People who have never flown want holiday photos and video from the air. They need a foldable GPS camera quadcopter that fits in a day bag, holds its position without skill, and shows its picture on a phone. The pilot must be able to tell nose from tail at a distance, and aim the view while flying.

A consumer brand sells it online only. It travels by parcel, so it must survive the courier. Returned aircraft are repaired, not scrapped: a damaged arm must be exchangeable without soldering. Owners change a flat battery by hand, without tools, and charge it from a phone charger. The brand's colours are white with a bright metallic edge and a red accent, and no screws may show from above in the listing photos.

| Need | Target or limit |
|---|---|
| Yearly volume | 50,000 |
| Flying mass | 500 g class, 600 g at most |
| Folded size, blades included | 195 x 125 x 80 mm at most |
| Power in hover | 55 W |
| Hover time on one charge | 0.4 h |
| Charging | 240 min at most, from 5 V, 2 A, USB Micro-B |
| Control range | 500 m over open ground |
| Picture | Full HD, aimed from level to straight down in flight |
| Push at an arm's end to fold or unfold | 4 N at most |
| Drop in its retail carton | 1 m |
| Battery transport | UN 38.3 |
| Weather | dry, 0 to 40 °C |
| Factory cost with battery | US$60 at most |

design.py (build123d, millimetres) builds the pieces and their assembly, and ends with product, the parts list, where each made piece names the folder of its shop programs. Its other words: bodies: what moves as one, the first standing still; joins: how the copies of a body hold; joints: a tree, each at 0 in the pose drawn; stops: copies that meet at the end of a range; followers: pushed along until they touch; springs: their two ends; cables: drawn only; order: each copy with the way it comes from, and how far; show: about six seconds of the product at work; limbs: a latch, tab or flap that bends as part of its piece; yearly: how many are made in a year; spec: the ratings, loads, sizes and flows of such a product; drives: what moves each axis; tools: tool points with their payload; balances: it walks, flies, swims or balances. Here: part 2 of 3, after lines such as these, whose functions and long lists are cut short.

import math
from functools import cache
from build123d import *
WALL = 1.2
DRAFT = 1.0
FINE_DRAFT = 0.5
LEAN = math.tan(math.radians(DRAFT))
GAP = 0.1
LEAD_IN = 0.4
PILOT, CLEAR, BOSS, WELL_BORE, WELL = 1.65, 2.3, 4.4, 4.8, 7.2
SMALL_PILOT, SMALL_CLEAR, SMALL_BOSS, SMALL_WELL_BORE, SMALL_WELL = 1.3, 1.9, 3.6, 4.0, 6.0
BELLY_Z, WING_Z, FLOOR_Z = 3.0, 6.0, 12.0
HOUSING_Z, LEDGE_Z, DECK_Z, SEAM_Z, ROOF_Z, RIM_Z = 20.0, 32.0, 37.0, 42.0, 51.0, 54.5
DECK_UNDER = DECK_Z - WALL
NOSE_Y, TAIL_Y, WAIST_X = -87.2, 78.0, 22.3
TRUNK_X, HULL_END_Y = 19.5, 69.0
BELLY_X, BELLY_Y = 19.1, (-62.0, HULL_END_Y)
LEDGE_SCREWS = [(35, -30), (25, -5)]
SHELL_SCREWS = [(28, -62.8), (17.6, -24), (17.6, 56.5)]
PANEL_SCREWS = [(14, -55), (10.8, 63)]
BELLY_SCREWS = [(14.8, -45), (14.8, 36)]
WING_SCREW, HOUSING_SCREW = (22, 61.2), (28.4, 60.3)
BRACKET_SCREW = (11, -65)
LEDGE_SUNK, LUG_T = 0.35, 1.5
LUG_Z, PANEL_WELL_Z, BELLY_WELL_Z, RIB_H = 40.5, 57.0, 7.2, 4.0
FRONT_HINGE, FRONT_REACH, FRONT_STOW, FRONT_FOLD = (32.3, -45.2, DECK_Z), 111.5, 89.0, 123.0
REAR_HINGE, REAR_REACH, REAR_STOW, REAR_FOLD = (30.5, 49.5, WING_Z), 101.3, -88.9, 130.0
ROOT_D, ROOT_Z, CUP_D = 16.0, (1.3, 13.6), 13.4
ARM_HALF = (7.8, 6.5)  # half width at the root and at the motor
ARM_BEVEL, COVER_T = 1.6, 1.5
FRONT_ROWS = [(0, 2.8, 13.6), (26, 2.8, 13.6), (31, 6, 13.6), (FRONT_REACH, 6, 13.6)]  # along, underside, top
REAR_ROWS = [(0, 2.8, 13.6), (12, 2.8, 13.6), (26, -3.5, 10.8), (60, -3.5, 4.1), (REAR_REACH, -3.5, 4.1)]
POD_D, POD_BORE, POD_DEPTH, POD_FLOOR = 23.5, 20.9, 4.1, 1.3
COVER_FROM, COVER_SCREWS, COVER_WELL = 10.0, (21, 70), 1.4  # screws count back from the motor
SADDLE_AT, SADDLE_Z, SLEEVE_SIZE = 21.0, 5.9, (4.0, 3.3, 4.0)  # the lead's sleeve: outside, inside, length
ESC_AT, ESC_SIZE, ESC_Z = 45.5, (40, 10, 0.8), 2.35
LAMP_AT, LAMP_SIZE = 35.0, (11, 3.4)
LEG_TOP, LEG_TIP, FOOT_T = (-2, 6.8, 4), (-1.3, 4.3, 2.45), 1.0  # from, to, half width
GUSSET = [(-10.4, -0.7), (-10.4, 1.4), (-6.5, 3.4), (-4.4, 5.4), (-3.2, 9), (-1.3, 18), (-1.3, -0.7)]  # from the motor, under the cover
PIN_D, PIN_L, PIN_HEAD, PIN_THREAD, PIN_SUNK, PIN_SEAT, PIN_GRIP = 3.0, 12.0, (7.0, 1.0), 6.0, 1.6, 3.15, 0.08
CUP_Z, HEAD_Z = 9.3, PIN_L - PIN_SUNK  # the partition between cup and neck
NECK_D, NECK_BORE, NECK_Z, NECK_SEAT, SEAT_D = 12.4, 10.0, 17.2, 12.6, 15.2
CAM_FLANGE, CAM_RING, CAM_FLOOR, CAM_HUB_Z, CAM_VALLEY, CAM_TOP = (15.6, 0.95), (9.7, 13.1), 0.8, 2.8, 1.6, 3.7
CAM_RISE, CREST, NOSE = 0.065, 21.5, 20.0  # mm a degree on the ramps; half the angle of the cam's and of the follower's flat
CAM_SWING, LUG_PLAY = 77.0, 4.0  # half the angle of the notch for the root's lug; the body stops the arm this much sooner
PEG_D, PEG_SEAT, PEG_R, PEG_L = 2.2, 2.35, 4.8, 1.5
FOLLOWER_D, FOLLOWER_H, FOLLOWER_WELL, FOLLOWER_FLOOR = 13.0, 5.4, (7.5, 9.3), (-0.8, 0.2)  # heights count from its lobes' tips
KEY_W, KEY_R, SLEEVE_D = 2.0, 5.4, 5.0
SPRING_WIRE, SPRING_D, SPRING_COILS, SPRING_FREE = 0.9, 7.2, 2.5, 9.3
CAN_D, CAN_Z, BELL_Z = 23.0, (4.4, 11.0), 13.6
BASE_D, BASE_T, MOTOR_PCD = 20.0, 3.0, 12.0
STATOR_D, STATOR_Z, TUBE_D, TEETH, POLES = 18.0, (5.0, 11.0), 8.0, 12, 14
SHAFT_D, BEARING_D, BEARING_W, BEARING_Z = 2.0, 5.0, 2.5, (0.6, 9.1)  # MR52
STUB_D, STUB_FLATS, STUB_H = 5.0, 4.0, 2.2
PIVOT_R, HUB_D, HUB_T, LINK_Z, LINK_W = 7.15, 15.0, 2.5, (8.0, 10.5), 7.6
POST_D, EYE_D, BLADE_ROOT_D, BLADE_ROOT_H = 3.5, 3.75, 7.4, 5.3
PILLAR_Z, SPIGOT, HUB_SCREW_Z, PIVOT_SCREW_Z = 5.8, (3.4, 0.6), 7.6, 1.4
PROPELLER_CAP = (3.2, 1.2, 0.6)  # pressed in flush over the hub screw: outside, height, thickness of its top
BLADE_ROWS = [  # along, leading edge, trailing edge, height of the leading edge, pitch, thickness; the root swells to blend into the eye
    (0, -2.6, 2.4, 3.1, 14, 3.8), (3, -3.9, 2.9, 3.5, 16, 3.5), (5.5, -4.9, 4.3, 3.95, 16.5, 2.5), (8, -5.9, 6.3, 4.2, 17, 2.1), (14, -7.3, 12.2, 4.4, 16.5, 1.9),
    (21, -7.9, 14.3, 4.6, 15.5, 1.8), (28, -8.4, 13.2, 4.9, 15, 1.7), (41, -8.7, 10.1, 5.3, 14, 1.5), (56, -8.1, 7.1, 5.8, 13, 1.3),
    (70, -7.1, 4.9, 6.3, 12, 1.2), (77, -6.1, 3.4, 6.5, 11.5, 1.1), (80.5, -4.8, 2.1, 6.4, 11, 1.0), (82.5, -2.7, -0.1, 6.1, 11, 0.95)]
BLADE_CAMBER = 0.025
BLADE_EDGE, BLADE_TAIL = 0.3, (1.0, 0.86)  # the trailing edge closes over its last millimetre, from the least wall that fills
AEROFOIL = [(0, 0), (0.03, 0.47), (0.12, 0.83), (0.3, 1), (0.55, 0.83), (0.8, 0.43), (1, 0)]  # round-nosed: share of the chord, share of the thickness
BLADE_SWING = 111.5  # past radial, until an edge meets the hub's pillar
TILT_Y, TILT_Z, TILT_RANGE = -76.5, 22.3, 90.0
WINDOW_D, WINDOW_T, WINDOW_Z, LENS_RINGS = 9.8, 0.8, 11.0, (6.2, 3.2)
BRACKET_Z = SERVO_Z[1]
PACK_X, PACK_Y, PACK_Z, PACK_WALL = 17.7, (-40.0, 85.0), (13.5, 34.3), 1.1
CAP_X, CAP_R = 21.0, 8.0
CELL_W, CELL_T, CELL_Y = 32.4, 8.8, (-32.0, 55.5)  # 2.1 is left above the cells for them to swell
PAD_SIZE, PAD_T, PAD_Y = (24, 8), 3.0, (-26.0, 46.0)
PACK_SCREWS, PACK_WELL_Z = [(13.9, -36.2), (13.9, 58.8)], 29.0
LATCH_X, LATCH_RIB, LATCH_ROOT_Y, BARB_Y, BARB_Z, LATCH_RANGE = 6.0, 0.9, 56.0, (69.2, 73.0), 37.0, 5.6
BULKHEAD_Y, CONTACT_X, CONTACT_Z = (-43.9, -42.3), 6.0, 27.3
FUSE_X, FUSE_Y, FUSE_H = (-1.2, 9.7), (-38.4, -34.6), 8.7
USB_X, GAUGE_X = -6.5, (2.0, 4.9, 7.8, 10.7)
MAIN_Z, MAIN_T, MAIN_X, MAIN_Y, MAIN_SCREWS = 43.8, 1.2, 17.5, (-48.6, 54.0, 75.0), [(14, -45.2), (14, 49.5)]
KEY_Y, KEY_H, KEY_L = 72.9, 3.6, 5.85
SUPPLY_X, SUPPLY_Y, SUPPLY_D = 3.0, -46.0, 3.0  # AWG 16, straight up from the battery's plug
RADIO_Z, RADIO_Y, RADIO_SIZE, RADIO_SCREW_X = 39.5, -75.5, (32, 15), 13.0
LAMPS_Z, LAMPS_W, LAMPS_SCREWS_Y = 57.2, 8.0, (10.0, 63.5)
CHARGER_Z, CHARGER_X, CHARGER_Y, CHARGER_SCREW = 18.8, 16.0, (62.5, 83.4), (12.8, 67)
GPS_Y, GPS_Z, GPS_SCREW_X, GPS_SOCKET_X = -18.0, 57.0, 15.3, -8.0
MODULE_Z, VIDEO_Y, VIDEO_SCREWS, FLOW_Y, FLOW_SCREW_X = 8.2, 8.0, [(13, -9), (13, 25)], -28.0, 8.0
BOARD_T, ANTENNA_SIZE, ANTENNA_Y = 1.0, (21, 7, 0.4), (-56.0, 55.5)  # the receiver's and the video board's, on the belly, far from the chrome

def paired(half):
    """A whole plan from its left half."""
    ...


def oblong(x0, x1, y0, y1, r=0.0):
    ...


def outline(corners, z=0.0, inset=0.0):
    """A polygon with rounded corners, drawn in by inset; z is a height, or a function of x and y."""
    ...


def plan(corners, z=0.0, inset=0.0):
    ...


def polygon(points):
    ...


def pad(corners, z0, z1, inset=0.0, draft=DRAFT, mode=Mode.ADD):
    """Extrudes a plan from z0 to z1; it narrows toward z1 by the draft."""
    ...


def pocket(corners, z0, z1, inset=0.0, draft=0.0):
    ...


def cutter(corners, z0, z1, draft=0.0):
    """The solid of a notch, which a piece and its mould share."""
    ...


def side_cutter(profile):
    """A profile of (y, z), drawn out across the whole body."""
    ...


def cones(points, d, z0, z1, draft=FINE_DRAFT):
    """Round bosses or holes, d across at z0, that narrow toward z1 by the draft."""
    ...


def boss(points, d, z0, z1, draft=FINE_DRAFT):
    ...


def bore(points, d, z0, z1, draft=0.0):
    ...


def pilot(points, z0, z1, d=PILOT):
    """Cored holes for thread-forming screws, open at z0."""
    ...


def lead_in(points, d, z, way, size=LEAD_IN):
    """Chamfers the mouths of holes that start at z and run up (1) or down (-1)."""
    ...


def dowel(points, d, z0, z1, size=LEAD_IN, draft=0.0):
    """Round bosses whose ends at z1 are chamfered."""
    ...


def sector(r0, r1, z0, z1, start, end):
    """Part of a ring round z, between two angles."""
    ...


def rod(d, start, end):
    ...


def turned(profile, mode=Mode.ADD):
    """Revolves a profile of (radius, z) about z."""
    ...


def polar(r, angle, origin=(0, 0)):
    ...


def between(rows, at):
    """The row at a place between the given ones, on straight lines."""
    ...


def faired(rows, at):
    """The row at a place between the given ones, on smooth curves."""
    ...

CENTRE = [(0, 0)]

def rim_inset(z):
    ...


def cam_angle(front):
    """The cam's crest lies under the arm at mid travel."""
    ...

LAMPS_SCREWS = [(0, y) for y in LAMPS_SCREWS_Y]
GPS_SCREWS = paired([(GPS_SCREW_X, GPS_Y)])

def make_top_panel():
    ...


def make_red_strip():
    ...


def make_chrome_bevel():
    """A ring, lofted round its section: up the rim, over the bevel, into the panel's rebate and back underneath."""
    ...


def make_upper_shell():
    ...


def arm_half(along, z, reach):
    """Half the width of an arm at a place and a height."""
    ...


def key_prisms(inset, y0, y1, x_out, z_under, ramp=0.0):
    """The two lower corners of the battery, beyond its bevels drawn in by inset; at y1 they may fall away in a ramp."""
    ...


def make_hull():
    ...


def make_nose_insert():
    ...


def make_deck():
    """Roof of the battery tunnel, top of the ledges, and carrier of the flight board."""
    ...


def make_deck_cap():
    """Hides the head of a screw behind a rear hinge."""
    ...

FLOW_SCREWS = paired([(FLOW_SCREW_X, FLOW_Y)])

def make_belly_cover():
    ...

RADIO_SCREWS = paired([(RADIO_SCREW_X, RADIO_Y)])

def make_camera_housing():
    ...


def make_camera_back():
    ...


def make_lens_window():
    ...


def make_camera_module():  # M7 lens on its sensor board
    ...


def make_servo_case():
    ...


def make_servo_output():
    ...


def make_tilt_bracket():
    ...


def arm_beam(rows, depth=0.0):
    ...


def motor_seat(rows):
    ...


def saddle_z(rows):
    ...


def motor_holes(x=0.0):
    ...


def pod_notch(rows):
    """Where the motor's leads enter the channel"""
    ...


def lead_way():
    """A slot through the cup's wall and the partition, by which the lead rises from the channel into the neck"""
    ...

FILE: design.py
def arm(rows, fold, inward, stop):
    """An arm along +x from its hinge. inward: the side, in y, that faces the body; stop: how far the pad on the pod reaches toward it."""
    reach, under, top = rows[-1]
    pod, seat = [(reach, 0)], motor_seat(rows)
    roof = lambda s: between(rows, s)[2]
    with BuildPart() as part:
        add(arm_beam(rows))
        add(arm_beam(rows, 1), mode=Mode.SUBTRACT)
        boss(CENTRE, ROOT_D, rows[0][1], ROOT_Z[1], DRAFT)
        boss(CENTRE, ROOT_D, rows[0][1], ROOT_Z[0], DRAFT)
        boss(pod, POD_D, under, top, DRAFT)
        # Inside the channel, root and pod lean the other way
        for points, d, z0, z1 in ((CENTRE, ROOT_D, ROOT_Z[1], rows[0][1]), (pod, POD_D, top, under)):
            add(cones(points, d + GAP + 2 * (z0 - z1) * LEAN, z0, z1, DRAFT)[0] & arm_beam(rows, 0.5))
        pad(oblong(reach - 1, reach + 1, inward * (POD_D / 2 - 1), inward * stop), under, under + 4)
        # The root is a cup with two keys for the follower and a sleeve for the pin, under a hollow neck
        dowel(CENTRE, NECK_D, ROOT_Z[1], NECK_Z)
        bore(CENTRE, NECK_BORE, NECK_Z, HEAD_Z, FINE_DRAFT)
        lead_in(CENTRE, NECK_BORE, NECK_Z, -1, 0.3)
        bore(CENTRE, CUP_D, ROOT_Z[0], CUP_Z, FINE_DRAFT)
        for side in (1, -1):
            key = oblong(-KEY_W / 2, KEY_W / 2, side * KEY_R, side * (CUP_D / 2 + 0.6))
            pad(key, CUP_Z + 0.5, CAM_TOP + 0.15, draft=FINE_DRAFT)
        dowel(CENTRE, SLEEVE_D, CUP_Z + 0.5, CAM_HUB_Z + 0.3, 0.3, FINE_DRAFT)
        bore(CENTRE, PIN_SEAT + 0.14, HEAD_Z, CAM_HUB_Z, FINE_DRAFT)
        # A lug in the cam's notch keeps the loose cartridge near the folded angle, ready to go in
        half = CAM_SWING - fold / 2 - LUG_PLAY
        add(sector(CUP_D / 2 + 0.15, ROOT_D / 2 - 0.15, 0.25, ROOT_Z[0], 180 - half, 180 + half))
        # The pod: motor seat above, ribs and screw heads below
        bore(pod, POD_BORE, top, seat, DRAFT)
        bore(pod, POD_BORE, under, seat - POD_FLOOR, DRAFT)
        for rib in (oblong(reach - 7, reach + POD_BORE / 2 + 0.3, -0.5, 0.5), oblong(reach - 0.5, reach + 0.5, -POD_BORE / 2 - 0.3, POD_BORE / 2 + 0.3)):
            pad(rib, seat - POD_FLOOR / 2, seat - POD_FLOOR - 0.9)
        bore(pod, 6, under, top)
        bore(motor_holes(reach), 2.3, under, top)
        add([pod_notch(rows), lead_way()], mode=Mode.SUBTRACT)
        # A saddle for the lead's sleeve, and bosses for the cover and the speed controller
        z, half, seat_d = saddle_z(rows), ARM_HALF[0] - 0.9, SLEEVE_SIZE[0] + 0.04
        add(cutter(oblong(SADDLE_AT - 0.6, SADDLE_AT + 0.6, -half, half), ROOT_Z[1], z - 1.5, FINE_DRAFT) & arm_beam(rows, 0.5))
        add([rod(seat_d, (SADDLE_AT - 1, 0, z), (SADDLE_AT + 1, 0, z)), cutter(oblong(SADDLE_AT - 1, SADDLE_AT + 1, -seat_d / 2, seat_d / 2), z, z - 2, -3)], mode=Mode.SUBTRACT)
        for s, d, hole, z in (*((reach - u, BOSS, PILOT, under + COVER_WELL) for u in COVER_SCREWS), (reach - ESC_AT, SMALL_BOSS, SMALL_PILOT, under + ESC_Z + ESC_SIZE[2])):
            boss([(s, 0)], d, roof(s) - WALL / 2, z)
            pilot([(s, 0)], z, roof(s) - 1, hole)
    return part.part


FRONT_MOTOR, REAR_MOTOR = polar(FRONT_REACH, FRONT_STOW, FRONT_HINGE), polar(REAR_REACH, REAR_STOW, REAR_HINGE)


@cache
def make_front_left_arm():
    return arm(FRONT_ROWS, FRONT_FOLD, 1, FRONT_MOTOR[0] - WAIST_X + rim_inset(DECK_Z + FRONT_ROWS[-1][1]) - 0.03)


def make_front_right_arm():
    return mirror(make_front_left_arm(), Plane.XZ)


@cache
def make_rear_left_arm():
    return arm(REAR_ROWS, REAR_FOLD, -1, REAR_MOTOR[0] - BELLY_X + 0.05)


def make_rear_right_arm():
    return mirror(make_rear_left_arm(), Plane.XZ)


def lamp_plan(x=0.0):
    return oblong(x - LAMP_SIZE[0] / 2, x + LAMP_SIZE[0] / 2, -LAMP_SIZE[1] / 2, LAMP_SIZE[1] / 2, 1.5)


def leg_form(wall):
    reach, under, _ = FRONT_ROWS[-1]
    ends = ((LEG_TOP, under - COVER_T / 2 + 2 * wall), (LEG_TIP, FOOT_T - DECK_Z + wall))
    return Solid.make_loft([outline(oblong(reach + x0, reach + x1, -y, y, 1.6), z, wall) for (x0, x1, y), z in ends], ruled=True)


def cover(rows, leg):
    """The lid under an arm's channel and pod."""
    reach, under, _ = rows[-1]
    pod, screws = [(reach, 0)], [(reach - u, 0) for u in COVER_SCREWS]
    sections = []
    for s, z, _ in (between(rows, COVER_FROM), *rows[1:]):
        half = arm_half(s, z, reach) - 0.15
        sections.append(polygon([(s, y, h) for y, h in paired([(half - 0.7, z - COVER_T), (half, z - 0.7), (half + 0.02, z)])]))
    with BuildPart() as part:
        boss(pod, POD_D - 0.3, under, under - COVER_T, DRAFT)
        fillet(part.faces().sort_by(Axis.Z)[0].edges(), 0.8)
        loft(sections, ruled=True)
        # A lip locates it in the pod; wells sink the screw heads
        boss(pod, POD_BORE - 0.3, under, under + 0.8, 3)
        bore(pod, POD_BORE - 2.3, under + 0.3, under + 1)
        boss(screws, WELL - 0.6, under, under + COVER_WELL, 3)
        bore(screws, WELL_BORE - 0.4, under - COVER_T, under + COVER_WELL - WALL, DRAFT)
        bore(screws, CLEAR, under - COVER_T, under + COVER_WELL)
        pocket(lamp_plan(reach - LAMP_AT), under - COVER_T, under, -GAP)
        # Two of the motor's screws pass through the cover and hold it, and the leg, to the pod
        through, floor = motor_holes(reach)[1:3], motor_seat(rows) - POD_FLOOR
        boss(through, WELL - 0.3, under, floor, 3)
        bore(through, WELL_BORE - 0.4, under - COVER_T, floor - WALL, DRAFT)
        bore(through, CLEAR, under - COVER_T, floor)
        # Cooling air for the motor and the speed controller
        bore([polar(7.4, angle, pod[0]) for angle in (68, -68)], 3, under - COVER_T, under + 0.5)
        for y in (-3.2, 0, 3.2):
            pocket(oblong(reach - ESC_AT - 13, reach - ESC_AT - 3, y - 0.8, y + 0.8, 0.7), under - COVER_T, under + 0.1)
        if leg:
            add(leg_form(0))
            # A gusset takes a knock on the leg to the pod's rim
            extrude(polygon([(reach + x, 0, under - COVER_T - depth) for x, depth in GUSSET]), 0.9, both=True)
            add(leg_form(WALL), mode=Mode.SUBTRACT)
    return part.part


def make_front_arm_cover():
    return cover(FRONT_ROWS, True)


def make_rear_arm_cover():
    return cover(REAR_ROWS, False)


def make_lamp_lens():
    with BuildPart() as lens:
        pad(lamp_plan(), 0, -COVER_T)
        pad(lamp_plan(), 0, 1.1, -1.3)
    return lens.part


def valleys(flat, tip, way):
    """What is cut from a ring to leave two lobes with helical flanks. Their flats lie at the height tip and look up (1) or down (-1)."""
    lift, radii = CAM_TOP - CAM_VALLEY, (FOLLOWER_WELL[1] / 2 - GAP, CUP_D / 2)
    span, cuts = lift / CAM_RISE, []
    for crest in (0, 180):
        cuts.append(sector(*radii, tip - way * lift, tip + way, crest + flat + span, crest + 180 - flat - span))
        for turn in (1, -1):
            rails = [Edge.make_spline([Vector(*polar(r, crest + turn * (flat + span * k / 6)), tip - way * lift * k / 6) for k in range(7)]) for r in radii]
            cuts.append(Solid.extrude(Face.make_surface_from_curves(*rails), (0, 0, way * (lift + 1))))
    return cuts


def make_hinge_cam():
    with BuildPart() as cam:
        boss(CENTRE, CAM_RING[1], CAM_FLANGE[1], CAM_TOP)
        add(valleys(CREST, CAM_TOP, 1), mode=Mode.SUBTRACT)
        boss(CENTRE, CAM_FLANGE[0], 0, CAM_FLANGE[1], DRAFT)
        add(sector(CUP_D / 2, ROOT_D, 0, CAM_VALLEY, 180 - CAM_SWING, 180 + CAM_SWING), mode=Mode.SUBTRACT)
        bore(CENTRE, CAM_RING[0], CAM_TOP, CAM_FLOOR, FINE_DRAFT)
        dowel(CENTRE, SLEEVE_D, CAM_FLOOR, CAM_HUB_Z, 0.3)
        dowel(paired([(PEG_R, 0)]), PEG_D, 0, -PEG_L, 0.3)
        bore(CENTRE, PIN_D - PIN_GRIP, 0, CAM_HUB_Z)
        lead_in(CENTRE, PIN_D - PIN_GRIP, CAM_HUB_Z, -1, 0.3)
    return cam.part


def follower_z(fold):
    """Height of the follower's tips at either end of the fold, where its flanks lie on the cam's."""
    return CAM_TOP - CAM_RISE * (fold / 2 - CREST - NOSE)


def make_hinge_follower():
    with BuildPart() as follower:
        boss(CENTRE, FOLLOWER_D, FOLLOWER_H, 0)
        add(valleys(NOSE, 0, -1), mode=Mode.SUBTRACT)
        dowel(CENTRE, FOLLOWER_WELL[1], FOLLOWER_H, FOLLOWER_FLOOR[0], 0.3, FINE_DRAFT)
        bore(CENTRE, FOLLOWER_WELL[0], FOLLOWER_H, FOLLOWER_FLOOR[1], FINE_DRAFT)
        bore(CENTRE, SLEEVE_D + 0.25, *FOLLOWER_FLOOR)
        for side in (1, -1):
            keyway = oblong(-KEY_W / 2 - 0.05, KEY_W / 2 + 0.05, side * (KEY_R - 0.15), side * ROOT_D)
            pocket(keyway, FOLLOWER_H, 0, draft=-FINE_DRAFT)
            pocket(keyway, FOLLOWER_H, FOLLOWER_H - LEAD_IN, -0.3, 40)
    return follower.part


def spring_length(fold):
    return CUP_Z - follower_z(fold) - FOLLOWER_FLOOR[1]


def spring(fold):
    with BuildPart() as coil:
        boss(CENTRE, SPRING_D, 0, spring_length(fold), 0)
        bore(CENTRE, SPRING_D - 2 * SPRING_WIRE, 0, spring_length(fold))
    return coil.part


def make_front_hinge_spring():
    return spring(FRONT_FOLD)


def make_rear_hinge_spring():
    return spring(REAR_FOLD)


# ---------------------------------------------------------------- motors
def make_motor_base():
    with BuildPart() as base:
        r, lower, upper = (BEARING_D - 0.01) / 2, BEARING_Z[0] + BEARING_W, BEARING_Z[1]
        turned([(r, 0), (BASE_D / 2, 0), (BASE_D / 2, BASE_T), (TUBE_D / 2 + 0.6, BASE_T), (TUBE_D / 2 + 0.6, STATOR_Z[0]), (TUBE_D / 2, STATOR_Z[0]),
                (TUBE_D / 2, upper + BEARING_W), (r, upper + BEARING_W), (r, upper), (r - 0.4, upper), (r - 0.4, lower), (r, lower)])
        bore(motor_holes(), 2, 0, BASE_T)
        pocket(oblong(-BASE_D, -5.5, -2, 2), 0, BASE_T)
    return base.part


def make_motor_stator():
    """Twelve wound teeth"""
    with BuildPart() as stator:
        boss(CENTRE, STATOR_D, *STATOR_Z, 0)
        bore(CENTRE, STATOR_D - 1.2, *STATOR_Z)
        with PolarLocations(STATOR_D / 2, TEETH, 180 / TEETH):
            Box(2, 1, 30, mode=Mode.SUBTRACT)
        boss(CENTRE, TUBE_D + 2.4, *STATOR_Z, 0)
        with Locations((0, 0, sum(STATOR_Z) / 2)), PolarLocations(6.7, TEETH):
            Box(3.5, 2.4, STATOR_Z[1] - STATOR_Z[0] + 1.8)
        bore(CENTRE, TUBE_D, 0, BELL_Z)
    return stator.part


def stub_plan(play=0.0):
    return oblong(-STUB_D, STUB_D, -(STUB_FLATS + play) / 2, (STUB_FLATS + play) / 2)


def make_motor_bell():
    r, inner, race = CAN_D / 2, STATOR_D / 2 + 1.7, BEARING_Z[1] + BEARING_W
    with BuildPart() as bell:
        add(cones(CENTRE, STUB_D, BELL_Z, BELL_Z + STUB_H, 0)[0] & pad(stub_plan(), BELL_Z, BELL_Z + STUB_H, draft=0, mode=Mode.PRIVATE))
        turned([(0, -0.5), (SHAFT_D / 2, -0.5), (SHAFT_D / 2, 0.15), (0.75, 0.15), (0.75, BEARING_Z[0]), (SHAFT_D / 2, BEARING_Z[0]), (SHAFT_D / 2, race),
                (1.4, race), (1.4, race + 0.2), (2.4, race + 0.4), (2.4, BELL_Z - 1), (inner - 1.6, BELL_Z - 1), (inner, CAN_Z[1]), (inner, CAN_Z[0]), (r, CAN_Z[0]), (r, CAN_Z[1]),
                (r - 2.2, BELL_Z), (0, BELL_Z)])
        # Five vents between the spokes of the top.
        with Locations((0, 0, CAN_Z[1] + 0.5)), PolarLocations(r - 1, 5, 9):
            Box(6.4, 9.2, 3, align=(Align.CENTER, Align.CENTER, Align.MIN), mode=Mode.SUBTRACT)
        # Fourteen magnets, and the thread for the propeller
        with Locations((0, 0, sum(STATOR_Z) / 2)), PolarLocations(STATOR_D / 2 + 1, POLES):
            Box(1.6, 3, STATOR_Z[1] - STATOR_Z[0] - 0.2)
        bore(CENTRE, 1.6, BELL_Z - 1.3, BELL_Z + STUB_H)
    return bell.part


def ring(bore_d, d, width):
    with BuildPart() as part:
        turned([(bore_d / 2, 0), (d / 2, 0), (d / 2, width), (bore_d / 2, width)])
    return part.part


def make_bearing_inner_ring():
    return ring(SHAFT_D, 3.2, BEARING_W)


def make_bearing_outer_ring():
    return ring(3.26, BEARING_D, BEARING_W)


def make_shaft_clip():  # DIN 6799
    with BuildPart() as clip:
        add(ring(1.5, 4, 0.4))
        pocket(oblong(0, 3, -0.64, 0.64), 0, 0.4)
    return clip.part


# ---------------------------------------------------------------- propellers
PIVOTS = paired([(PIVOT_R, 0)])


def make_hub():
    lozenge = [(0, -HUB_D / 2 - 1.1, 7.4), (PIVOT_R + 7.5, 0, LINK_W / 2), (0, HUB_D / 2 + 1.1, 7.4), (-PIVOT_R - 7.5, 0, LINK_W / 2)]
    with BuildPart() as hub:
        pad(lozenge, 0, HUB_T)
        fillet(hub.faces().sort_by(Axis.Z)[-1].edges(), 0.6)
        boss(CENTRE, 6.6, HUB_T - 0.5, STUB_H + 1.2, DRAFT)
        boss(CENTRE, 4.6, STUB_H, PILLAR_Z, DRAFT)
        pad(oblong(-0.5, 0.5, -2.7, 2.7), STUB_H + 0.5, PILLAR_Z)
        dowel(CENTRE, SPIGOT[0], PILLAR_Z, PILLAR_Z + SPIGOT[1] - GAP, 0.3)
        # The seat on the motor's flats, and the wells of the pivot screws
        add(cones(CENTRE, STUB_D + 0.12, 0, STUB_H + 0.2, 0)[0] & pad(stub_plan(0.12), 0, STUB_H + 0.2, draft=0, mode=Mode.PRIVATE), mode=Mode.SUBTRACT)
        bore(CENTRE, STUB_D + 0.7, 0, 0.85, 45)
        bore(CENTRE, SMALL_CLEAR, PILLAR_Z + SPIGOT[1], 0, FINE_DRAFT)
        bore(PIVOTS, 3.3, 0, PIVOT_SCREW_Z)
        bore(PIVOTS, SMALL_CLEAR - 0.1, 0, HUB_T)
    return hub.part


def make_link_plate():
    with BuildPart() as link:
        pad(oblong(-PIVOT_R - LINK_W / 2, PIVOT_R + LINK_W / 2, -LINK_W / 2, LINK_W / 2, LINK_W / 2 - 0.1), *LINK_Z)
        fillet(link.faces().sort_by(Axis.Z)[-1].edges(), 0.7)
        dowel(PIVOTS, POST_D + 0.05, LINK_Z[0], HUB_T, 0.3, FINE_DRAFT)
        boss(CENTRE, 5.4, LINK_Z[0], PILLAR_Z, DRAFT)
        bore(CENTRE, SPIGOT[0] + 0.1, PILLAR_Z, PILLAR_Z + SPIGOT[1])
        pilot(PIVOTS, HUB_T, LINK_Z[1], SMALL_PILOT)
        bore(PIVOTS, 2.1, LINK_Z[1], LINK_Z[1] - 1.8)
        bore(CENTRE, 3.15, LINK_Z[1], HUB_SCREW_Z)
        bore(CENTRE, SMALL_CLEAR - 0.1, 0, LINK_Z[1])
    return link.part


def make_propeller_cap():
    """Hides the hub screw. Its thin top can be pierced, to hook it out."""
    d, height, top = PROPELLER_CAP
    with BuildPart() as cap:
        dowel(CENTRE, d, height, 0, 0.2)
        bore(CENTRE, 2, 0, height - top)
    return cap.part


def blade_stations():
    return [*range(0, 28, 2), *range(28, 72, 4), 72, 74.5, 77, 79, 80.5, 81.4, 82, BLADE_ROWS[-1][0]]


def camber_line(along):
    """Points across the blade from leading to trailing edge, each with the half thickness there."""
    _, lead, trail, z, pitch, thick = faired(BLADE_ROWS, along)
    chord, (tail, least) = trail - lead, BLADE_TAIL
    body = max(1 - tail / chord, 0.8)
    shape = [(t * body, thick * share if t <= 0.3 else least + (thick - least) * share) for t, share in AEROFOIL] + [(1, BLADE_EDGE)]
    return [(Vector(along, lead + chord * t, z - chord * (t * math.tan(math.radians(pitch)) - 4 * BLADE_CAMBER * t * (1 - t))), depth / 2) for t, depth in shape]


def blade_section(along):
    line, steps = camber_line(along), [math.sqrt(t) for t, _ in AEROFOIL]
    upper, lower = ([p + Vector(0, 0, way * half) for p, half in line] for way in (1, -1))
    skin = Edge.make_spline(upper[-2::-1] + lower[1:-1], parameters=[1 - s for s in steps[::-1]] + [1 + s for s in steps[1:]])
    tail = [*lower[-2:], *upper[:-3:-1]]
    return Face(Wire([skin, *(Edge.make_line(a, b) for a, b in zip(tail, tail[1:]))]))


@cache
def make_blade_a():
    """For the clockwise rotors."""
    with BuildPart() as blade:
        loft([blade_section(along) for along in blade_stations()])
        boss(CENTRE, BLADE_ROOT_D, 0, BLADE_ROOT_H, 0)
        fillet(blade.edges().filter_by(GeomType.CIRCLE).sort_by(Axis.Z)[-1], 0.6)
        bore(CENTRE, EYE_D, 0, BLADE_ROOT_H)
        bore(CENTRE, 4.8, BLADE_ROOT_H - 0.5, BLADE_ROOT_H)
        lead_in(CENTRE, EYE_D, BLADE_ROOT_H - 0.5, -1, 0.3)
    return blade.part


def make_blade_b():
    """For the anticlockwise rotors."""
    return mirror(make_blade_a(), Plane.XZ)


# ---------------------------------------------------------------- battery
PACK = paired([(PACK_X, PACK_Y[0], 2), (PACK_X, HULL_END_Y, 0), (CAP_X, HULL_END_Y, 0), (CAP_X, PACK_Y[1], CAP_R)])
CHARGER_SCREWS = paired([CHARGER_SCREW])
USB_Z = CHARGER_Z + BOARD_T + 1.3


def rear_openings():
    """The charging socket and the four gauge lamps, through the rear wall."""
    usb = Plane.XZ.offset(-PACK_Y[1] - 1) * plan(oblong(USB_X - 4.2, USB_X + 4.2, USB_Z - 1.7, USB_Z + 1.7, 0.8))
    return [Solid.extrude(usb, (0, -2.6, 0)), *(rod(1.5, (x, PACK_Y[1] + 1, USB_Z - 0.5), (x, PACK_Y[1] - 1.6, USB_Z - 0.5)) for x in GAUGE_X)]


def tray_notches():
    """For the socket, and for the latch to be pressed into."""
    return [cutter(oblong(-CONTACT_X - 0.15, CONTACT_X + 0.15, PACK_Y[0] - 1, PACK_Y[0] + 2), PACK_Z[1] + 1, CONTACT_Z, FINE_DRAFT),
            cutter(oblong(-LATCH_X - 0.6, LATCH_X + 0.6, PACK_Y[1] - 3, PACK_Y[1] + 1), PACK_Z[1] + 1, PACK_Z[1] - LATCH_RIB - 3.4, DRAFT)]


def make_battery_tray():
    z0, z1 = PACK_Z
    with BuildPart() as tray:
        pad(PACK, z1, z0, draft=FINE_DRAFT)
        pocket(PACK, z1, z0 + PACK_WALL, PACK_WALL, FINE_DRAFT)
        add(key_prisms(PACK_WALL, PACK_Y[0] + 3, HULL_END_Y + 0.6, PACK_X - 0.9, z0 + 0.8))
        boss(paired(PACK_SCREWS), SMALL_WELL, z0 + PACK_WALL / 2, PACK_WELL_Z)
        for side in (1, -1):
            pad(oblong(side * PACK_SCREWS[0][0], side * (PACK_X - 0.7), PACK_Y[0] + 0.7, PACK_SCREWS[0][1], 0.6), z0 + PACK_WALL / 2, PACK_WELL_Z - 0.3, draft=0)
        bore(paired(PACK_SCREWS), SMALL_WELL_BORE, z0, PACK_WELL_Z - PACK_WALL, FINE_DRAFT)
        bore(paired(PACK_SCREWS), SMALL_CLEAR, z0, z1)
        boss(CHARGER_SCREWS, SMALL_BOSS, z0 + PACK_WALL / 2, CHARGER_Z)
        pilot(CHARGER_SCREWS, CHARGER_Z, z0 + 0.9, SMALL_PILOT)
        add(tray_notches() + rear_openings() + key_prisms(0, PACK_Y[0] - 1, HULL_END_Y, PACK_X + 1, z0 - 1), mode=Mode.SUBTRACT)
        add(side_cutter([(PACK_Y[0] - 1, z0 - 1), (PACK_Y[0] + 1.8, z0 - 1), (PACK_Y[0] - 1, z0 + 1.8)]), mode=Mode.SUBTRACT)
    return tray.part


def make_battery_lid():
    z0, z1 = PACK_Z[1], PACK_Z[1] + PACK_WALL
    with BuildPart() as lid:
        pad(PACK, z0, z1, draft=0)
        for side in (1, -1):
            pad(oblong(side * (PACK_X - PACK_WALL - 1.1), side * (PACK_X - PACK_WALL - GAP), *CELL_Y), z0, z0 - 0.9)
            pocket(oblong(side * LATCH_X, side * (LATCH_X + 1), LATCH_ROOT_Y, PACK_Y[1] + 1), z0, z1)
        boss(paired(PACK_SCREWS), SMALL_BOSS, z0, PACK_WELL_Z)
        pilot(paired(PACK_SCREWS), PACK_WELL_Z, z0 + 0.1, SMALL_PILOT)
        # The latch: a tongue that thickens behind the cells, a barb with a lead-in, and ridges for the thumb.
        rib = [(LATCH_ROOT_Y - 4, z0), (LATCH_ROOT_Y, z0 - LATCH_RIB), (PACK_Y[1], z0 - LATCH_RIB), (PACK_Y[1], z0)]
        extrude(polygon([(0, y, z) for y, z in rib]), LATCH_X, dir=(1, 0, 0), both=True)
        extrude(polygon([(0, BARB_Y[0], z1), (0, BARB_Y[1], z1), (0, BARB_Y[1], BARB_Z), (0, BARB_Y[1] - 0.7, BARB_Z)]), 4, dir=(1, 0, 0), both=True)
        for y in (80.4, 82.1, 83.8):
            pad(oblong(-5, 5, y - 0.45, y + 0.45), z1, z1 + 0.6, draft=5)
    return lid.part


def make_cell():
    with BuildPart() as cell:
        pad(oblong(-CELL_W / 2, CELL_W / 2, *CELL_Y), 0, CELL_T, draft=0)
        fillet(cell.edges().filter_by(Axis.Y), 2)
    return cell.part


CELLS_TOP = PACK_Z[0] + PACK_WALL + 2 * CELL_T
PAD = oblong(-PAD_SIZE[0] / 2, PAD_SIZE[0] / 2, -PAD_SIZE[1] / 2, PAD_SIZE[1] / 2, 3)


def make_cell_pad():  # soft foam, at the cells' ends, where they swell least
    with BuildPart() as foam:
        pad(PAD, 0, PAD_T, draft=0)
    return foam.part


def make_fuse():
    with BuildPart() as fuse:
        pad(oblong(*FUSE_X, *FUSE_Y, 0.4), 0, FUSE_H, draft=0)
    return fuse.part


def connector(y0, y1, wall, top):
    """An insulator whose grooves straddle a notched wall."""
    pad(oblong(-CONTACT_X - 1.6, CONTACT_X + 1.6, y0, y1), CONTACT_Z, top, draft=0)
    for side in (1, -1):
        pocket(oblong(side * CONTACT_X, side * (CONTACT_X + 2), *wall), CONTACT_Z, top)


BLADES_X, BLADE_SIZE = (-4.2, -1.4, 1.4, 4.2), (0.8, 4.4)


def contact_blades(*stations):
    """Four blades or slots along y. At each station, (y, growth), they are so much larger all round."""
    (w, h), z = BLADE_SIZE, CONTACT_Z + 1.3
    section = lambda x, y, g: Wire.make_polygon([(x + u * (w / 2 + g), y, z + h / 2 + v * (h / 2 + g)) for u, v in ((-1, -1), (1, -1), (1, 1), (-1, 1))])
    return [Solid.make_loft([section(x, *station) for station in stations], ruled=True) for x in BLADES_X]


def make_battery_plug():
    with BuildPart() as plug:
        connector(-48, PACK_Y[0] - 1.2, BULKHEAD_Y, DECK_UNDER)
        add(contact_blades((PACK_Y[0] - 1.2, 0), (PACK_Y[0] + 3.7, 0), (PACK_Y[0] + 4.5, -0.25)))
    return plug.part


def make_battery_socket():
    with BuildPart() as body:
        connector(PACK_Y[0] - 1, PACK_Y[0] + 5.5, (PACK_Y[0] - 0.02, PACK_Y[0] + PACK_WALL + 0.1), PACK_Z[1])
        add(contact_blades((PACK_Y[0] - 1, 0.5), (PACK_Y[0], 0), (PACK_Y[0] + 4.8, 0)), mode=Mode.SUBTRACT)
    return body.part


# ---------------------------------------------------------------- boards and modules
TONGUE_X = 6.6
MAIN_BOARD = paired([(MAIN_X, MAIN_Y[0], 2), (MAIN_X, MAIN_Y[1], 2), (TONGUE_X, MAIN_Y[1], 2), (TONGUE_X, MAIN_Y[2], 1)])
ESC_BOARD = oblong(-ESC_SIZE[0] / 2, ESC_SIZE[0] / 2, -ESC_SIZE[1] / 2, ESC_SIZE[1] / 2, 1)
RADIO_BOARD = oblong(-RADIO_SIZE[0] / 2, RADIO_SIZE[0] / 2, RADIO_Y - RADIO_SIZE[1] / 2, RADIO_Y + RADIO_SIZE[1] / 2, 2)
LAMPS_BOARD = oblong(-LAMPS_W / 2, LAMPS_W / 2, LAMPS_SCREWS_Y[0] - 10, LAMPS_SCREWS_Y[1] + 3, 1)
CHARGER_BOARD = oblong(-CHARGER_X, CHARGER_X, *CHARGER_Y, 3)
HOLE, SMALL_HOLE = 2.2, 1.8

# Where the leads land on the boards.
SUPPLY_PADS = paired([(SUPPLY_X, SUPPLY_Y)])
ARM_PLUGS = [(12.6, -19), (-12.6, -19), (12.6, 34), (-12.6, 34)]  # the middle pins; their mouths face forward
ARM_PITCH, ARM_PLUG_L, ARM_MATED_L, ARM_PLUG_H = 2.5, 10.4, 16.0, 2.4  # Molex Nano-Fit, three ways, 8 A: the 8.4 mm plug passes the necks' bearings
PLUGS, PLUG_H = {"radio": (0, -38.6), "video": (4, -32.7), "flow": (-4.5, -32.7), "servo": (0, -26.5), "gps": (0, -12), "lamps": (4.5, -5.5)}, 2.9
ESC_INLET_X, PHASE_X, PHASE_Y = -17.9, (7.0, 12.4, 17.8), (1.9, -1.9, 0.0)
RADIO_PLUG, ANTENNA_SOCKET = (0, RADIO_Y + 4.4), (9.2, RADIO_Y - 4.4)
LAMP_PADS = paired([(1.8, LAMPS_SCREWS_Y[0] - 7.5)])
CELL_PADS = [(x, CHARGER_Y[0] + 2) for x in (7.2, 3.6, 0, -3.6, -7.2)]  # plus, minus, middle tap, thermistor, thermistor


def board(corners, thickness, holes, d):
    with BuildPart() as part:
        pad(corners, 0, thickness, draft=0)
        bore(holes, d, 0, thickness)
    return part.part


def make_flight_board():
    return board(MAIN_BOARD, MAIN_T, paired(MAIN_SCREWS), HOLE)


def make_speed_controller():
    return board(ESC_BOARD, ESC_SIZE[2], CENTRE, SMALL_HOLE)


def make_receiver_board():
    return board(RADIO_BOARD, BOARD_T, RADIO_SCREWS, SMALL_HOLE)


def make_lamp_board():
    return board(LAMPS_BOARD, BOARD_T, LAMPS_SCREWS, SMALL_HOLE)


def make_charger_board():
    return board(CHARGER_BOARD, BOARD_T, CHARGER_SCREWS, SMALL_HOLE)


def make_power_key():  # PTS645V
    with BuildPart() as key:
        pad(oblong(-3.2, 3.2, -0.9, 2.6), 0, KEY_H + 3, draft=0)
        for side in (1, -1):
            pad(oblong(side * 3.2, side * 3.7, -4, 2.6), 0, KEY_H + 2, draft=0)
        add(rod(3.4, (0, 0, KEY_H), (0, KEY_L, KEY_H)))
    return key.part


def make_gps_module():
    with BuildPart() as gps:
        add(board(oblong(-18, 18, -14, 14, 2), BOARD_T, paired([(GPS_SCREW_X, 0)]), SMALL_HOLE))
        pad(oblong(-12.5, 12.5, -12.5, 12.5, 2.5), BOARD_T, BOARD_T + 4, draft=0)
        pad(oblong(-8, 8, -10, 4, 0.5), 0, -2.2, draft=0)
        pad(oblong(GPS_SOCKET_X - 4, GPS_SOCKET_X + 4, 9.5, 14), 0, -2.9, draft=0)
        pad(oblong(-1.5, 1.5, 10.5, 13.5), 0, -0.9, draft=0)  # the compass, on the edge furthest from the battery's leads
    return gps.part


def make_video_board():
    with BuildPart() as video:
        add(board(oblong(-17, 17, -20, 20, 2), BOARD_T, [(x, y - VIDEO_Y) for x, y in paired(VIDEO_SCREWS)], SMALL_HOLE))
        # The radio and its finned heat sink face the belly's slots, away from the cells.
        pad(oblong(-10.4, 10.4, -19, 19), 0, -1.4, draft=0)
        for x in range(-10, 11, 2):
            pad(oblong(x - 0.4, x + 0.4, -19, 19), -1.4, BELLY_Z + WALL + 0.3 - MODULE_Z, draft=0)
        pad(oblong(-17, -3, -7, 7), BOARD_T, BOARD_T + 1.9, draft=0)
        pocket(oblong(-17, -5, -5.7, 5.7), BOARD_T + 0.4, BOARD_T + 1.5)  # microSD
        pad(oblong(-8, 8, -20, -16), BOARD_T, BOARD_T + 2.6, draft=0)
        boss([(0, 18)], 2, BOARD_T, BOARD_T + 1.3, 0)  # U.FL
    return video.part


def make_antenna():
    length, width, thickness = ANTENNA_SIZE
    with BuildPart() as antenna:
        pad(oblong(-length / 2, length / 2, -width / 2, width / 2, 0.5), 0, thickness, draft=0)
    return antenna.part

def make_flow_camera():
    with BuildPart() as flow:
        add(board(oblong(-10.5, 10.5, -6.5, 6.5, 1.5), BOARD_T, paired([(FLOW_SCREW_X, 0)]), SMALL_HOLE))
        pad(oblong(-4, 4, -4, 4, 0.5), 0, -2.2, draft=0)
        boss(CENTRE, 6.2, 0, BELLY_Z + 0.3 - MODULE_Z, 0)
        pad(oblong(-3, 3, -6.5, -3), BOARD_T, BOARD_T + 2.4, draft=0)
    return flow.part


# ---------------------------------------------------------------- standard parts
def screw(d, length, head, height, point):
    """A pan head with a cross recess; point: the length and radius of its tip."""
    with BuildPart() as part:
        turned([(0, -length), (point[1], -length), (d / 2, point[0] - length), (d / 2, 0), (head / 2, 0), (head / 2, 0.55 * height), (0.34 * head, height), (0, height)])
        for x, y in ((0.25 * head, 0.06 * head), (0.06 * head, 0.25 * head)):
            pocket(oblong(-x, x, -y, y), 0.45 * height, height)
    return part.part


def tapping_screw(d, length):
    return screw(d, length, 1.9 * d, 0.83 * d, (0.8 * d, 0.1 * d))


def make_hub_screw():  # it only holds the hub down; the motor's flats carry the torque
    with BuildPart() as part:
        turned([(0, -8), (0.6, -8), (0.8, -7.8), (0.8, 0), (1.5, 0), (1.5, 1.45), (1.4, 1.6), (0, 1.6)])
        pocket([(*polar(0.87, 60 * k), 0) for k in range(6)], 0.7, 1.6)
    return part.part


def make_hinge_pin():  # the barrel of a binding post, tapped M2
    with BuildPart() as pin:
        dowel(CENTRE, PIN_D, PIN_L, 0, 0.25)
        dowel(CENTRE, PIN_HEAD[0], PIN_L, PIN_L + PIN_HEAD[1], 0.6)
        bore(CENTRE, 2, 0, PIN_THREAD)
    return pin.part


def make_lead_sleeve():
    with BuildPart() as sleeve:
        add(rod(SLEEVE_SIZE[0], (-SLEEVE_SIZE[2] / 2, 0, 0), (SLEEVE_SIZE[2] / 2, 0, 0)))
        add(rod(SLEEVE_SIZE[1], (-SLEEVE_SIZE[2], 0, 0), (SLEEVE_SIZE[2], 0, 0)), mode=Mode.SUBTRACT)
    return sleeve.part


def foot(d):
    with BuildPart() as part:
        turned([(0, 0), (d / 2, 0), (0.42 * d, -FOOT_T), (0, -FOOT_T)])
    return part.part


# ---------------------------------------------------------------- places
class Corner:
    """One arm with its hinge, motor and propeller. splay: how far its outer and inner blade lie outward, in degrees."""

    def __init__(self, number, front, side, splay):
        self.number, self.front, self.side = number, front, side
        self.name = ("front" if front else "rear") + (" left" if side > 0 else " right")
        (x, y, z), stow, self.fold, self.rows = (FRONT_HINGE, FRONT_STOW, FRONT_FOLD, FRONT_ROWS) if front else (REAR_HINGE, REAR_STOW, REAR_FOLD, REAR_ROWS)
        self.reach, self.under, _ = self.rows[-1]
        self.opens = -side if front else side  # the way it turns about z to open
        self.inward = -self.opens
        self.hinge = Location((side * x, y, z), (0, 0, 90 + side * (stow - 90)))
        self.cam = Location((side * x, y, z), (0, 0, 90 + side * (cam_angle(front) - 90)))
        self.follower = self.hinge * Pos(0, 0, follower_z(self.fold))
        self.spring = self.follower * Pos(0, 0, FOLLOWER_FLOOR[1])
        self.motor = self.hinge * Pos(self.reach, 0, motor_seat(self.rows))
        self.rotor = Location(self.motor.position)
        self.hub = self.rotor * Pos(0, 0, BELL_Z)
        self.controller = self.hinge * Pos(self.reach - ESC_AT, 0, self.under + ESC_Z)
        self.clockwise = (side > 0) == front
        self.blades, self.spreads = [], []
        for out, angle in zip((side, -side), splay):
            heading = side * angle - 90 if front else 90 - side * angle
            self.blades.append(self.hub * Location((out * PIVOT_R, 0, HUB_T + GAP), (0, 0, heading)))
            self.spreads.append((90 - 90 * out - heading + 180) % 360 - 180)

    def at(self, along, inward, z):
        return tuple((self.hinge * Pos(along, inward * self.inward, z)).position)


CORNERS = [Corner(1, True, 1, (1, 4)), Corner(2, True, -1, (-7.5, -1.5)), Corner(3, False, 1, (2, 8)), Corner(4, False, -1, (2, 8))]
FRONT, REAR = CORNERS[:2], CORNERS[2:]
TILT = Location((0, TILT_Y, TILT_Z), (90, 0, 0))


def down(points, z, on=Location()):
    """Places of screws that are driven from above."""
    return [on * Pos(x, y, z) for x, y, *_ in points]


def up(points, z, on=Location()):
    return [on * Location((x, y, z), (180, 0, 0)) for x, y, *_ in points]


SCREWS = {  # what they hold: the piece, and their places
    "ledges": ("Screw 2x5", up(paired(LEDGE_SCREWS), LEDGE_Z + LEDGE_SUNK)),
    "upper shell": ("Screw 2x6", down(paired(SHELL_SCREWS), LUG_Z + LUG_T)),
    "belly": ("Screw 2x6", up(paired(BELLY_SCREWS), BELLY_WELL_Z - WALL)),
    "front hinges": ("Hinge screw", up(paired([FRONT_HINGE]), LEDGE_Z + LEDGE_SUNK)),
    "rear hinges": ("Hinge screw", up(paired([REAR_HINGE]), BELLY_Z)),
    "wings": ("Screw 2x6", up(paired([WING_SCREW]), FLOOR_Z - WALL)),
    "housings": ("Screw 2x6", down(paired([HOUSING_SCREW]), DECK_Z)),
    "bracket": ("Screw 2x6", down(paired([BRACKET_SCREW]), BRACKET_Z + WALL)),
    "flight board": ("Screw 2x6", down(paired(MAIN_SCREWS), MAIN_Z + MAIN_T)),
    "panel": ("Screw 2x6", up(paired(PANEL_SCREWS), PANEL_WELL_Z - WALL)),
    "receiver": ("Screw 1.6x5", down(RADIO_SCREWS, RADIO_Z + BOARD_T)),
    "lamp board": ("Screw 1.6x5", up(LAMPS_SCREWS, LAMPS_Z)),
    "gps": ("Screw 1.6x5", up(GPS_SCREWS, GPS_Z)),
    "modules": ("Screw 1.6x5", down(paired(VIDEO_SCREWS) + FLOW_SCREWS, MODULE_Z + BOARD_T)),
    "charger": ("Screw 1.6x5", down(CHARGER_SCREWS, CHARGER_Z + BOARD_T)),
    "battery": ("Screw 1.6x5", up(paired(PACK_SCREWS), PACK_WELL_Z - PACK_WALL)),
}
for c in CORNERS:
    SCREWS[f"{c.name} cover"] = ("Screw 2x6", up([(c.reach - u, 0) for u in COVER_SCREWS], c.under + COVER_WELL - WALL, c.hinge))
    SCREWS[f"{c.name} controller"] = ("Screw 1.6x4", up(CENTRE, 0, c.controller))
    SCREWS[f"{c.name} motor"] = ("Motor screw", up(motor_holes()[::3], -POD_FLOOR, c.motor))
    SCREWS[f"{c.name} pod"] = ("Pod screw", up(motor_holes()[1:3], -POD_FLOOR - WALL, c.motor))
    SCREWS[f"{c.name} blades"] = ("Screw 1.6x5", up(PIVOTS, PIVOT_SCREW_Z, c.hub))


def screw_places(piece):
    return [place for kind, places in SCREWS.values() if kind == piece for place in places]


def screws(*groups):
    """Names of the copies in these groups."""
    names, count = [], {}
    for group, (kind, places) in SCREWS.items():
        names += [f"{kind}-{count.get(kind, 0) + k + 1}" for k in range(len(places)) if group in groups]
        count[kind] = count.get(kind, 0) + len(places)
    return names


if __name__ == "__main__":
    front_cover, rear_cover, lens, controller = make_front_arm_cover(), make_rear_arm_cover(), make_lamp_lens(), make_speed_controller()
    cam, follower, pin, front_spring, rear_spring = make_hinge_cam(), make_hinge_follower(), make_hinge_pin(), make_front_hinge_spring(), make_rear_hinge_spring()
    base, stator, bell, clip = make_motor_base(), make_motor_stator(), make_motor_bell(), make_shaft_clip()
    inner_ring, outer_ring = make_bearing_inner_ring(), make_bearing_outer_ring()
    hub, link, blade_a, blade_b, hub_screw = make_hub(), make_link_plate(), make_blade_a(), make_blade_b(), make_hub_screw()
    cell, leg_foot, pod_foot, motor_screw = make_cell(), foot(4.4), foot(7), screw(2, 4, 4, 1.6, (0.24, 0.75))
    screw_2x5, screw_2x6, screw_16x4, screw_16x5 = tapping_screw(2, 5), tapping_screw(2, 6), tapping_screw(1.6, 4), tapping_screw(1.6, 5)
    hinge_screw, pod_screw = screw(2, 6, 4, 1.6, (0.24, 0.75)), screw(2, 5, 4, 1.6, (0.24, 0.75))
    sleeve, cell_pad, antenna = make_lead_sleeve(), make_cell_pad(), make_antenna()
    deck_cap, propeller_cap = make_deck_cap(), make_propeller_cap()
    assembly = Compound(children=[
        Location() * make_hull(),  # Hull-1
        Location() * make_deck(),  # Deck-1
        *[Pos(x, y, DECK_Z) * deck_cap for x, y in paired([HOUSING_SCREW])],  # Deck cap
        Location() * make_upper_shell(),  # Upper shell-1
        Location() * make_chrome_bevel(),  # Chrome bevel-1
        Location() * make_top_panel(),  # Top panel-1
        Location() * make_red_strip(),  # Red strip-1
        Location() * make_belly_cover(),  # Belly cover-1
        Location() * make_nose_insert(),  # Nose insert-1
        Location() * make_tilt_bracket(),  # Tilt bracket-1
        TILT * make_camera_housing(),  # Camera housing-1
        TILT * make_camera_back(),  # Camera back-1
        TILT * make_camera_module(),  # Camera module-1
        TILT * Pos(0, 0, WINDOW_Z) * make_lens_window(),  # Lens window-1
        Pos(0, TILT_Y, TILT_Z) * make_servo_case(),  # Tilt servo-1
        TILT * make_servo_output(),  # Tilt servo output-1
        FRONT[0].hinge * make_front_left_arm(),  # Front left arm-1
        FRONT[1].hinge * make_front_right_arm(),  # Front right arm-1
        REAR[0].hinge * make_rear_left_arm(),  # Rear left arm-1
        REAR[1].hinge * make_rear_right_arm(),  # Rear right arm-1
        *[c.hinge * front_cover for c in FRONT],  # Front arm cover
        *[c.hinge * rear_cover for c in REAR],  # Rear arm cover
        *[c.hinge * Pos(c.reach - LAMP_AT, 0, c.under) * lens for c in FRONT],  # Green lens
        *[c.hinge * Pos(c.reach - LAMP_AT, 0, c.under) * lens for c in REAR],  # Red lens
        *[c.hinge * Pos(c.reach + sum(LEG_TIP[:2]) / 2, 0, FOOT_T - DECK_Z) * leg_foot for c in FRONT],  # Leg foot
        *[c.hinge * Pos(c.reach, 0, c.under - COVER_T) * pod_foot for c in REAR],  # Pod foot
        *[c.controller * controller for c in CORNERS],  # Speed controller
        *[c.hinge * Pos(SADDLE_AT, 0, saddle_z(c.rows)) * sleeve for c in CORNERS],  # Lead sleeve
        *[c.cam * cam for c in CORNERS],  # Hinge cam
        *[c.follower * follower for c in CORNERS],  # Hinge follower
        *[c.spring * front_spring for c in FRONT],  # Front hinge spring
        *[c.spring * rear_spring for c in REAR],  # Rear hinge spring
        *[c.hinge * Pos(0, 0, -PIN_SUNK) * pin for c in CORNERS],  # Hinge pin
        *[c.motor * base for c in CORNERS],  # Motor base
        *[c.motor * stator for c in CORNERS],  # Motor stator
        *[c.rotor * bell for c in CORNERS],  # Motor bell
        *[c.rotor * Pos(0, 0, z) * inner_ring for c in CORNERS for z in BEARING_Z],  # Bearing inner ring
        *[c.rotor * Pos(0, 0, z) * outer_ring for c in CORNERS for z in BEARING_Z],  # Bearing outer ring
        *[c.rotor * Pos(0, 0, BEARING_Z[0] - 0.42) * clip for c in CORNERS],  # Shaft clip
        *[c.hub * hub for c in CORNERS],  # Hub
        *[c.hub * link for c in CORNERS],  # Link plate
        *[c.hub * Pos(0, 0, HUB_SCREW_Z) * hub_screw for c in CORNERS],  # Hub screw
        *[c.hub * Pos(0, 0, LINK_Z[1] - PROPELLER_CAP[1]) * propeller_cap for c in CORNERS],  # Propeller cap
        *[place * blade_a for c in CORNERS if c.clockwise for place in c.blades],  # Blade A
        *[place * blade_b for c in CORNERS if not c.clockwise for place in c.blades],  # Blade B
        Location() * make_battery_tray(),  # Battery tray-1
        Location() * make_battery_lid(),  # Battery lid-1
        *[Pos(0, 0, PACK_Z[0] + PACK_WALL + k * CELL_T) * cell for k in range(2)],  # Cell
        *[Pos(0, y, CELLS_TOP) * cell_pad for y in PAD_Y],  # Cell pad
        Pos(0, 0, PACK_Z[0] + PACK_WALL) * make_fuse(),  # Fuse-1
        Location() * make_battery_socket(),  # Battery socket-1
        Location() * make_battery_plug(),  # Battery plug-1
        Pos(0, 0, CHARGER_Z) * make_charger_board(),  # Charger board-1
        Pos(0, 0, MAIN_Z) * make_flight_board(),  # Flight board-1
        Pos(0, KEY_Y, MAIN_Z + MAIN_T) * make_power_key(),  # Power key-1
        Pos(0, 0, RADIO_Z) * make_receiver_board(),  # Receiver board-1
        *[Pos(0, y, BELLY_Z + WALL) * antenna for y in ANTENNA_Y],  # Antenna
        Pos(0, 0, LAMPS_Z) * make_lamp_board(),  # Lamp board-1
        Pos(0, GPS_Y, GPS_Z) * make_gps_module(),  # GPS module-1
        Pos(0, VIDEO_Y, MODULE_Z) * make_video_board(),  # Video board-1
        Pos(0, FLOW_Y, MODULE_Z) * make_flow_camera(),  # Flow camera-1
        *[place * screw_2x5 for place in screw_places("Screw 2x5")],  # Screw 2x5
        *[place * screw_2x6 for place in screw_places("Screw 2x6")],  # Screw 2x6
        *[place * hinge_screw for place in screw_places("Hinge screw")],  # Hinge screw
        *[place * screw_16x4 for place in screw_places("Screw 1.6x4")],  # Screw 1.6x4
        *[place * screw_16x5 for place in screw_places("Screw 1.6x5")],  # Screw 1.6x5
        *[place * motor_screw for place in screw_places("Motor screw")],  # Motor screw
        *[place * pod_screw for place in screw_places("Pod screw")],  # Pod screw
    ])


# ---------------------------------------------------------------- product
def made(folder, material, finish="white plastic", **more):
    return {"folder": folder, "material": material, "finish": finish, **more}


def bought(name, material, finish, grams, **more):
    return {"bought": name, "material": material, "finish": finish, "grams": grams, **more}


def thread(d, pitch, start, end):
    return {"male": False, "d": d, "pitch": pitch, "from": list(start), "to": list(end)}


def put(copies, way, travel):
    return {"put": [copies] if isinstance(copies, str) else copies, "from": way, "travel": travel}


ABOVE, BELOW = [0, 0, 1], [0, 0, -1]
MOTOR = "brushless outrunner motor 1806, 1700 rpm/V, 7.4 V 6 A"
BEARING = "ball bearing MR52ZZ 2x5x2.5"
SERVO = "micro servo 2 g, 5 V, 15 mN m, with 200:1 gears and potentiometer"
bodies, joints, joins, stops, followers, springs, drives, groups, cables = {"frame": ["Hull-1"]}, [], [], [], [], [], [], {}, []

for c in CORNERS:
    n, k, end = c.number, 2 - c.number % 2, "Front" if c.front else "Rear"
    arm_copy, cover_copy, spring_copy = f"{c.name.capitalize()} arm-1", f"{end} arm cover-{k}", f"{end} hinge spring-{k}"
    lens_copy, foot_copy = (f"Green lens-{k}", f"Leg foot-{k}") if c.front else (f"Red lens-{k}", f"Pod foot-{k}")
    inner, outer = ([f"Bearing {which} ring-{2 * n - 1}", f"Bearing {which} ring-{2 * n}"] for which in ("inner", "outer"))
    blades = [f"Blade {'A' if c.clockwise else 'B'}-{j + 2 * (not c.front)}" for j in (1, 2)]
    limb, rotor, fold = f"{c.name} arm", f"{c.name} rotor", f"{c.name} fold"
    opened = {f"{other.name} fold": other.fold for other in CORNERS if other.side == c.side and (other.front or not c.front)}
    bodies[limb] = [arm_copy, cover_copy, lens_copy, foot_copy, spring_copy, f"Speed controller-{n}", f"Lead sleeve-{n}", f"Motor base-{n}", f"Motor stator-{n}",
                    *outer, *screws(f"{c.name} cover", f"{c.name} controller", f"{c.name} motor", f"{c.name} pod")]
    bodies[f"{c.name} follower"] = [f"Hinge follower-{n}"]
    bodies[rotor] = [f"Motor bell-{n}", *inner, f"Shaft clip-{n}", f"Hub-{n}", f"Link plate-{n}", f"Hub screw-{n}", f"Propeller cap-{n}", *screws(f"{c.name} blades")]
    joints += [
        {"name": fold, "type": "hinge", "on": "frame", "moves": limb, "at": c.hinge.position, "axis": [0, 0, c.opens], "range": [0, c.fold],
         "holds_by": [f"Hinge follower-{n}", f"Hinge cam-{n}"], **({} if c.front else {"after": {j: v for j, v in opened.items() if j != fold}})},
        {"name": f"{c.name} detent", "type": "slide", "on": limb, "moves": f"{c.name} follower", "at": c.follower.position, "axis": ABOVE,
         "range": [0, round(CAM_TOP - follower_z(c.fold), 2)]},
        {"name": f"{c.name} spin", "type": "hinge", "on": limb, "moves": rotor, "at": c.hub.position, "axis": BELOW if c.clockwise else ABOVE, "after": opened}]
    # A blade's range starts where it lies; with its twin out of the way it folds further, as far as the pillar
    for j, (copy, place, spread) in enumerate(zip(blades, c.blades, c.spreads), 1):
        bodies[f"{c.name} blade {j}"] = [copy]
        joints.append({"name": f"{c.name} blade {j}", "type": "hinge", "on": rotor, "moves": f"{c.name} blade {j}", "at": place.position,
                       "axis": ABOVE if spread > 0 else BELOW, "range": [0, abs(spread) + BLADE_SWING], "holds_by": "load", "after": opened})
    stops += [{"joint": fold, "at": 0, "between": [arm_copy, "Upper shell-1" if c.front else "Belly cover-1"]},
              {"joint": fold, "at": c.fold, "between": [arm_copy, "Upper shell-1" if c.front else "Hull-1"]}]
    followers.append({"joint": f"{c.name} detent", "between": [f"Hinge follower-{n}", f"Hinge cam-{n}"], "toward": -1})
    springs.append({"copy": spring_copy, "from": [f"{c.name} follower", c.spring.position], "to": [limb, c.at(0, 0, CUP_Z)]})
    drives.append({"joint": f"{c.name} spin", "by": [f"Motor stator-{n}", f"Motor bell-{n}"], "rated": 0.022, "peak": 0.032, "speed": 54000})
    joins += [[lens_copy, cover_copy, "glue"], [foot_copy, cover_copy, "glue"], [f"Lead sleeve-{n}", arm_copy, "glue"], [f"Shaft clip-{n}", f"Motor bell-{n}", "snap"],
              [f"Hinge pin-{n}", f"Hinge cam-{n}", "press"], [f"Propeller cap-{n}", f"Link plate-{n}", "press"],
              *([ring_copy, f"Motor base-{n}", "press"] for ring_copy in outer), *([ring_copy, f"Motor bell-{n}", "press"] for ring_copy in inner)]
    # The motor is bought complete, with its bearings and with the clip that its maker springs into the shaft's groove from the side
    groups[f"{c.name} motor"] = [
        {"put": [f"Motor base-{n}"]}, put([inner[0], outer[0]], BELOW, 8), put([inner[1], outer[1]], ABOVE, 8), put(f"Motor stator-{n}", ABOVE, 12),
        put(f"Motor bell-{n}", ABOVE, 18), put(f"Shaft clip-{n}", BELOW, 3)]
    groups[f"{c.name} propeller"] = [
        {"put": [f"Link plate-{n}"]}, *(put(copy, BELOW, 15) for copy in blades), put(f"Hub-{n}", BELOW, 15), put(screws(f"{c.name} blades"), BELOW, 10)]
    groups[f"{c.name} cover"] = [{"put": [cover_copy]}, put(lens_copy, ABOVE, 10), put(foot_copy, BELOW, 5)]
    # The hinge pin is pressed in while the neck is empty; the lead is threaded down the neck after it.
    groups[limb] = [
        {"put": [arm_copy]}, put(spring_copy, BELOW, 20), put(f"Hinge follower-{n}", BELOW, 15), put(f"Hinge cam-{n}", BELOW, 10), put(f"Hinge pin-{n}", ABOVE, 22),
        put(f"@{c.name} motor", ABOVE, 25), put(screws(f"{c.name} motor"), BELOW, 15), put([f"Speed controller-{n}", f"Lead sleeve-{n}"], BELOW, 15),
        put(screws(f"{c.name} controller"), BELOW, 15), put(f"@{c.name} cover", BELOW, 15), put(screws(f"{c.name} cover", f"{c.name} pod"), BELOW, 12)]

bodies["camera"] = ["Camera housing-1", "Camera back-1", "Camera module-1", "Lens window-1", "Tilt servo output-1"]
bodies["battery"] = ["Battery tray-1", "Battery lid-1", "Cell-1", "Cell-2", "Cell pad-1", "Cell pad-2", "Fuse-1", "Battery socket-1", "Charger board-1", *screws("charger", "battery")]
joints += [
    {"name": "camera tilt", "type": "hinge", "on": "frame", "moves": "camera", "at": TILT.position, "axis": [1, 0, 0], "range": [0, TILT_RANGE]},
    {"name": "battery", "type": "slide", "on": "frame", "moves": "battery", "at": [0, 0, sum(PACK_Z) / 2], "axis": [0, 1, 0], "range": [0, TAIL_Y - PACK_Y[0] + 2],
     "comes_out": True, "after": {"latch": LATCH_RANGE}, "holds_by": ["Battery lid-1", "Deck-1"]}]
stops.append({"joint": "battery", "at": 0, "between": ["Battery tray-1", "Hull-1"]})
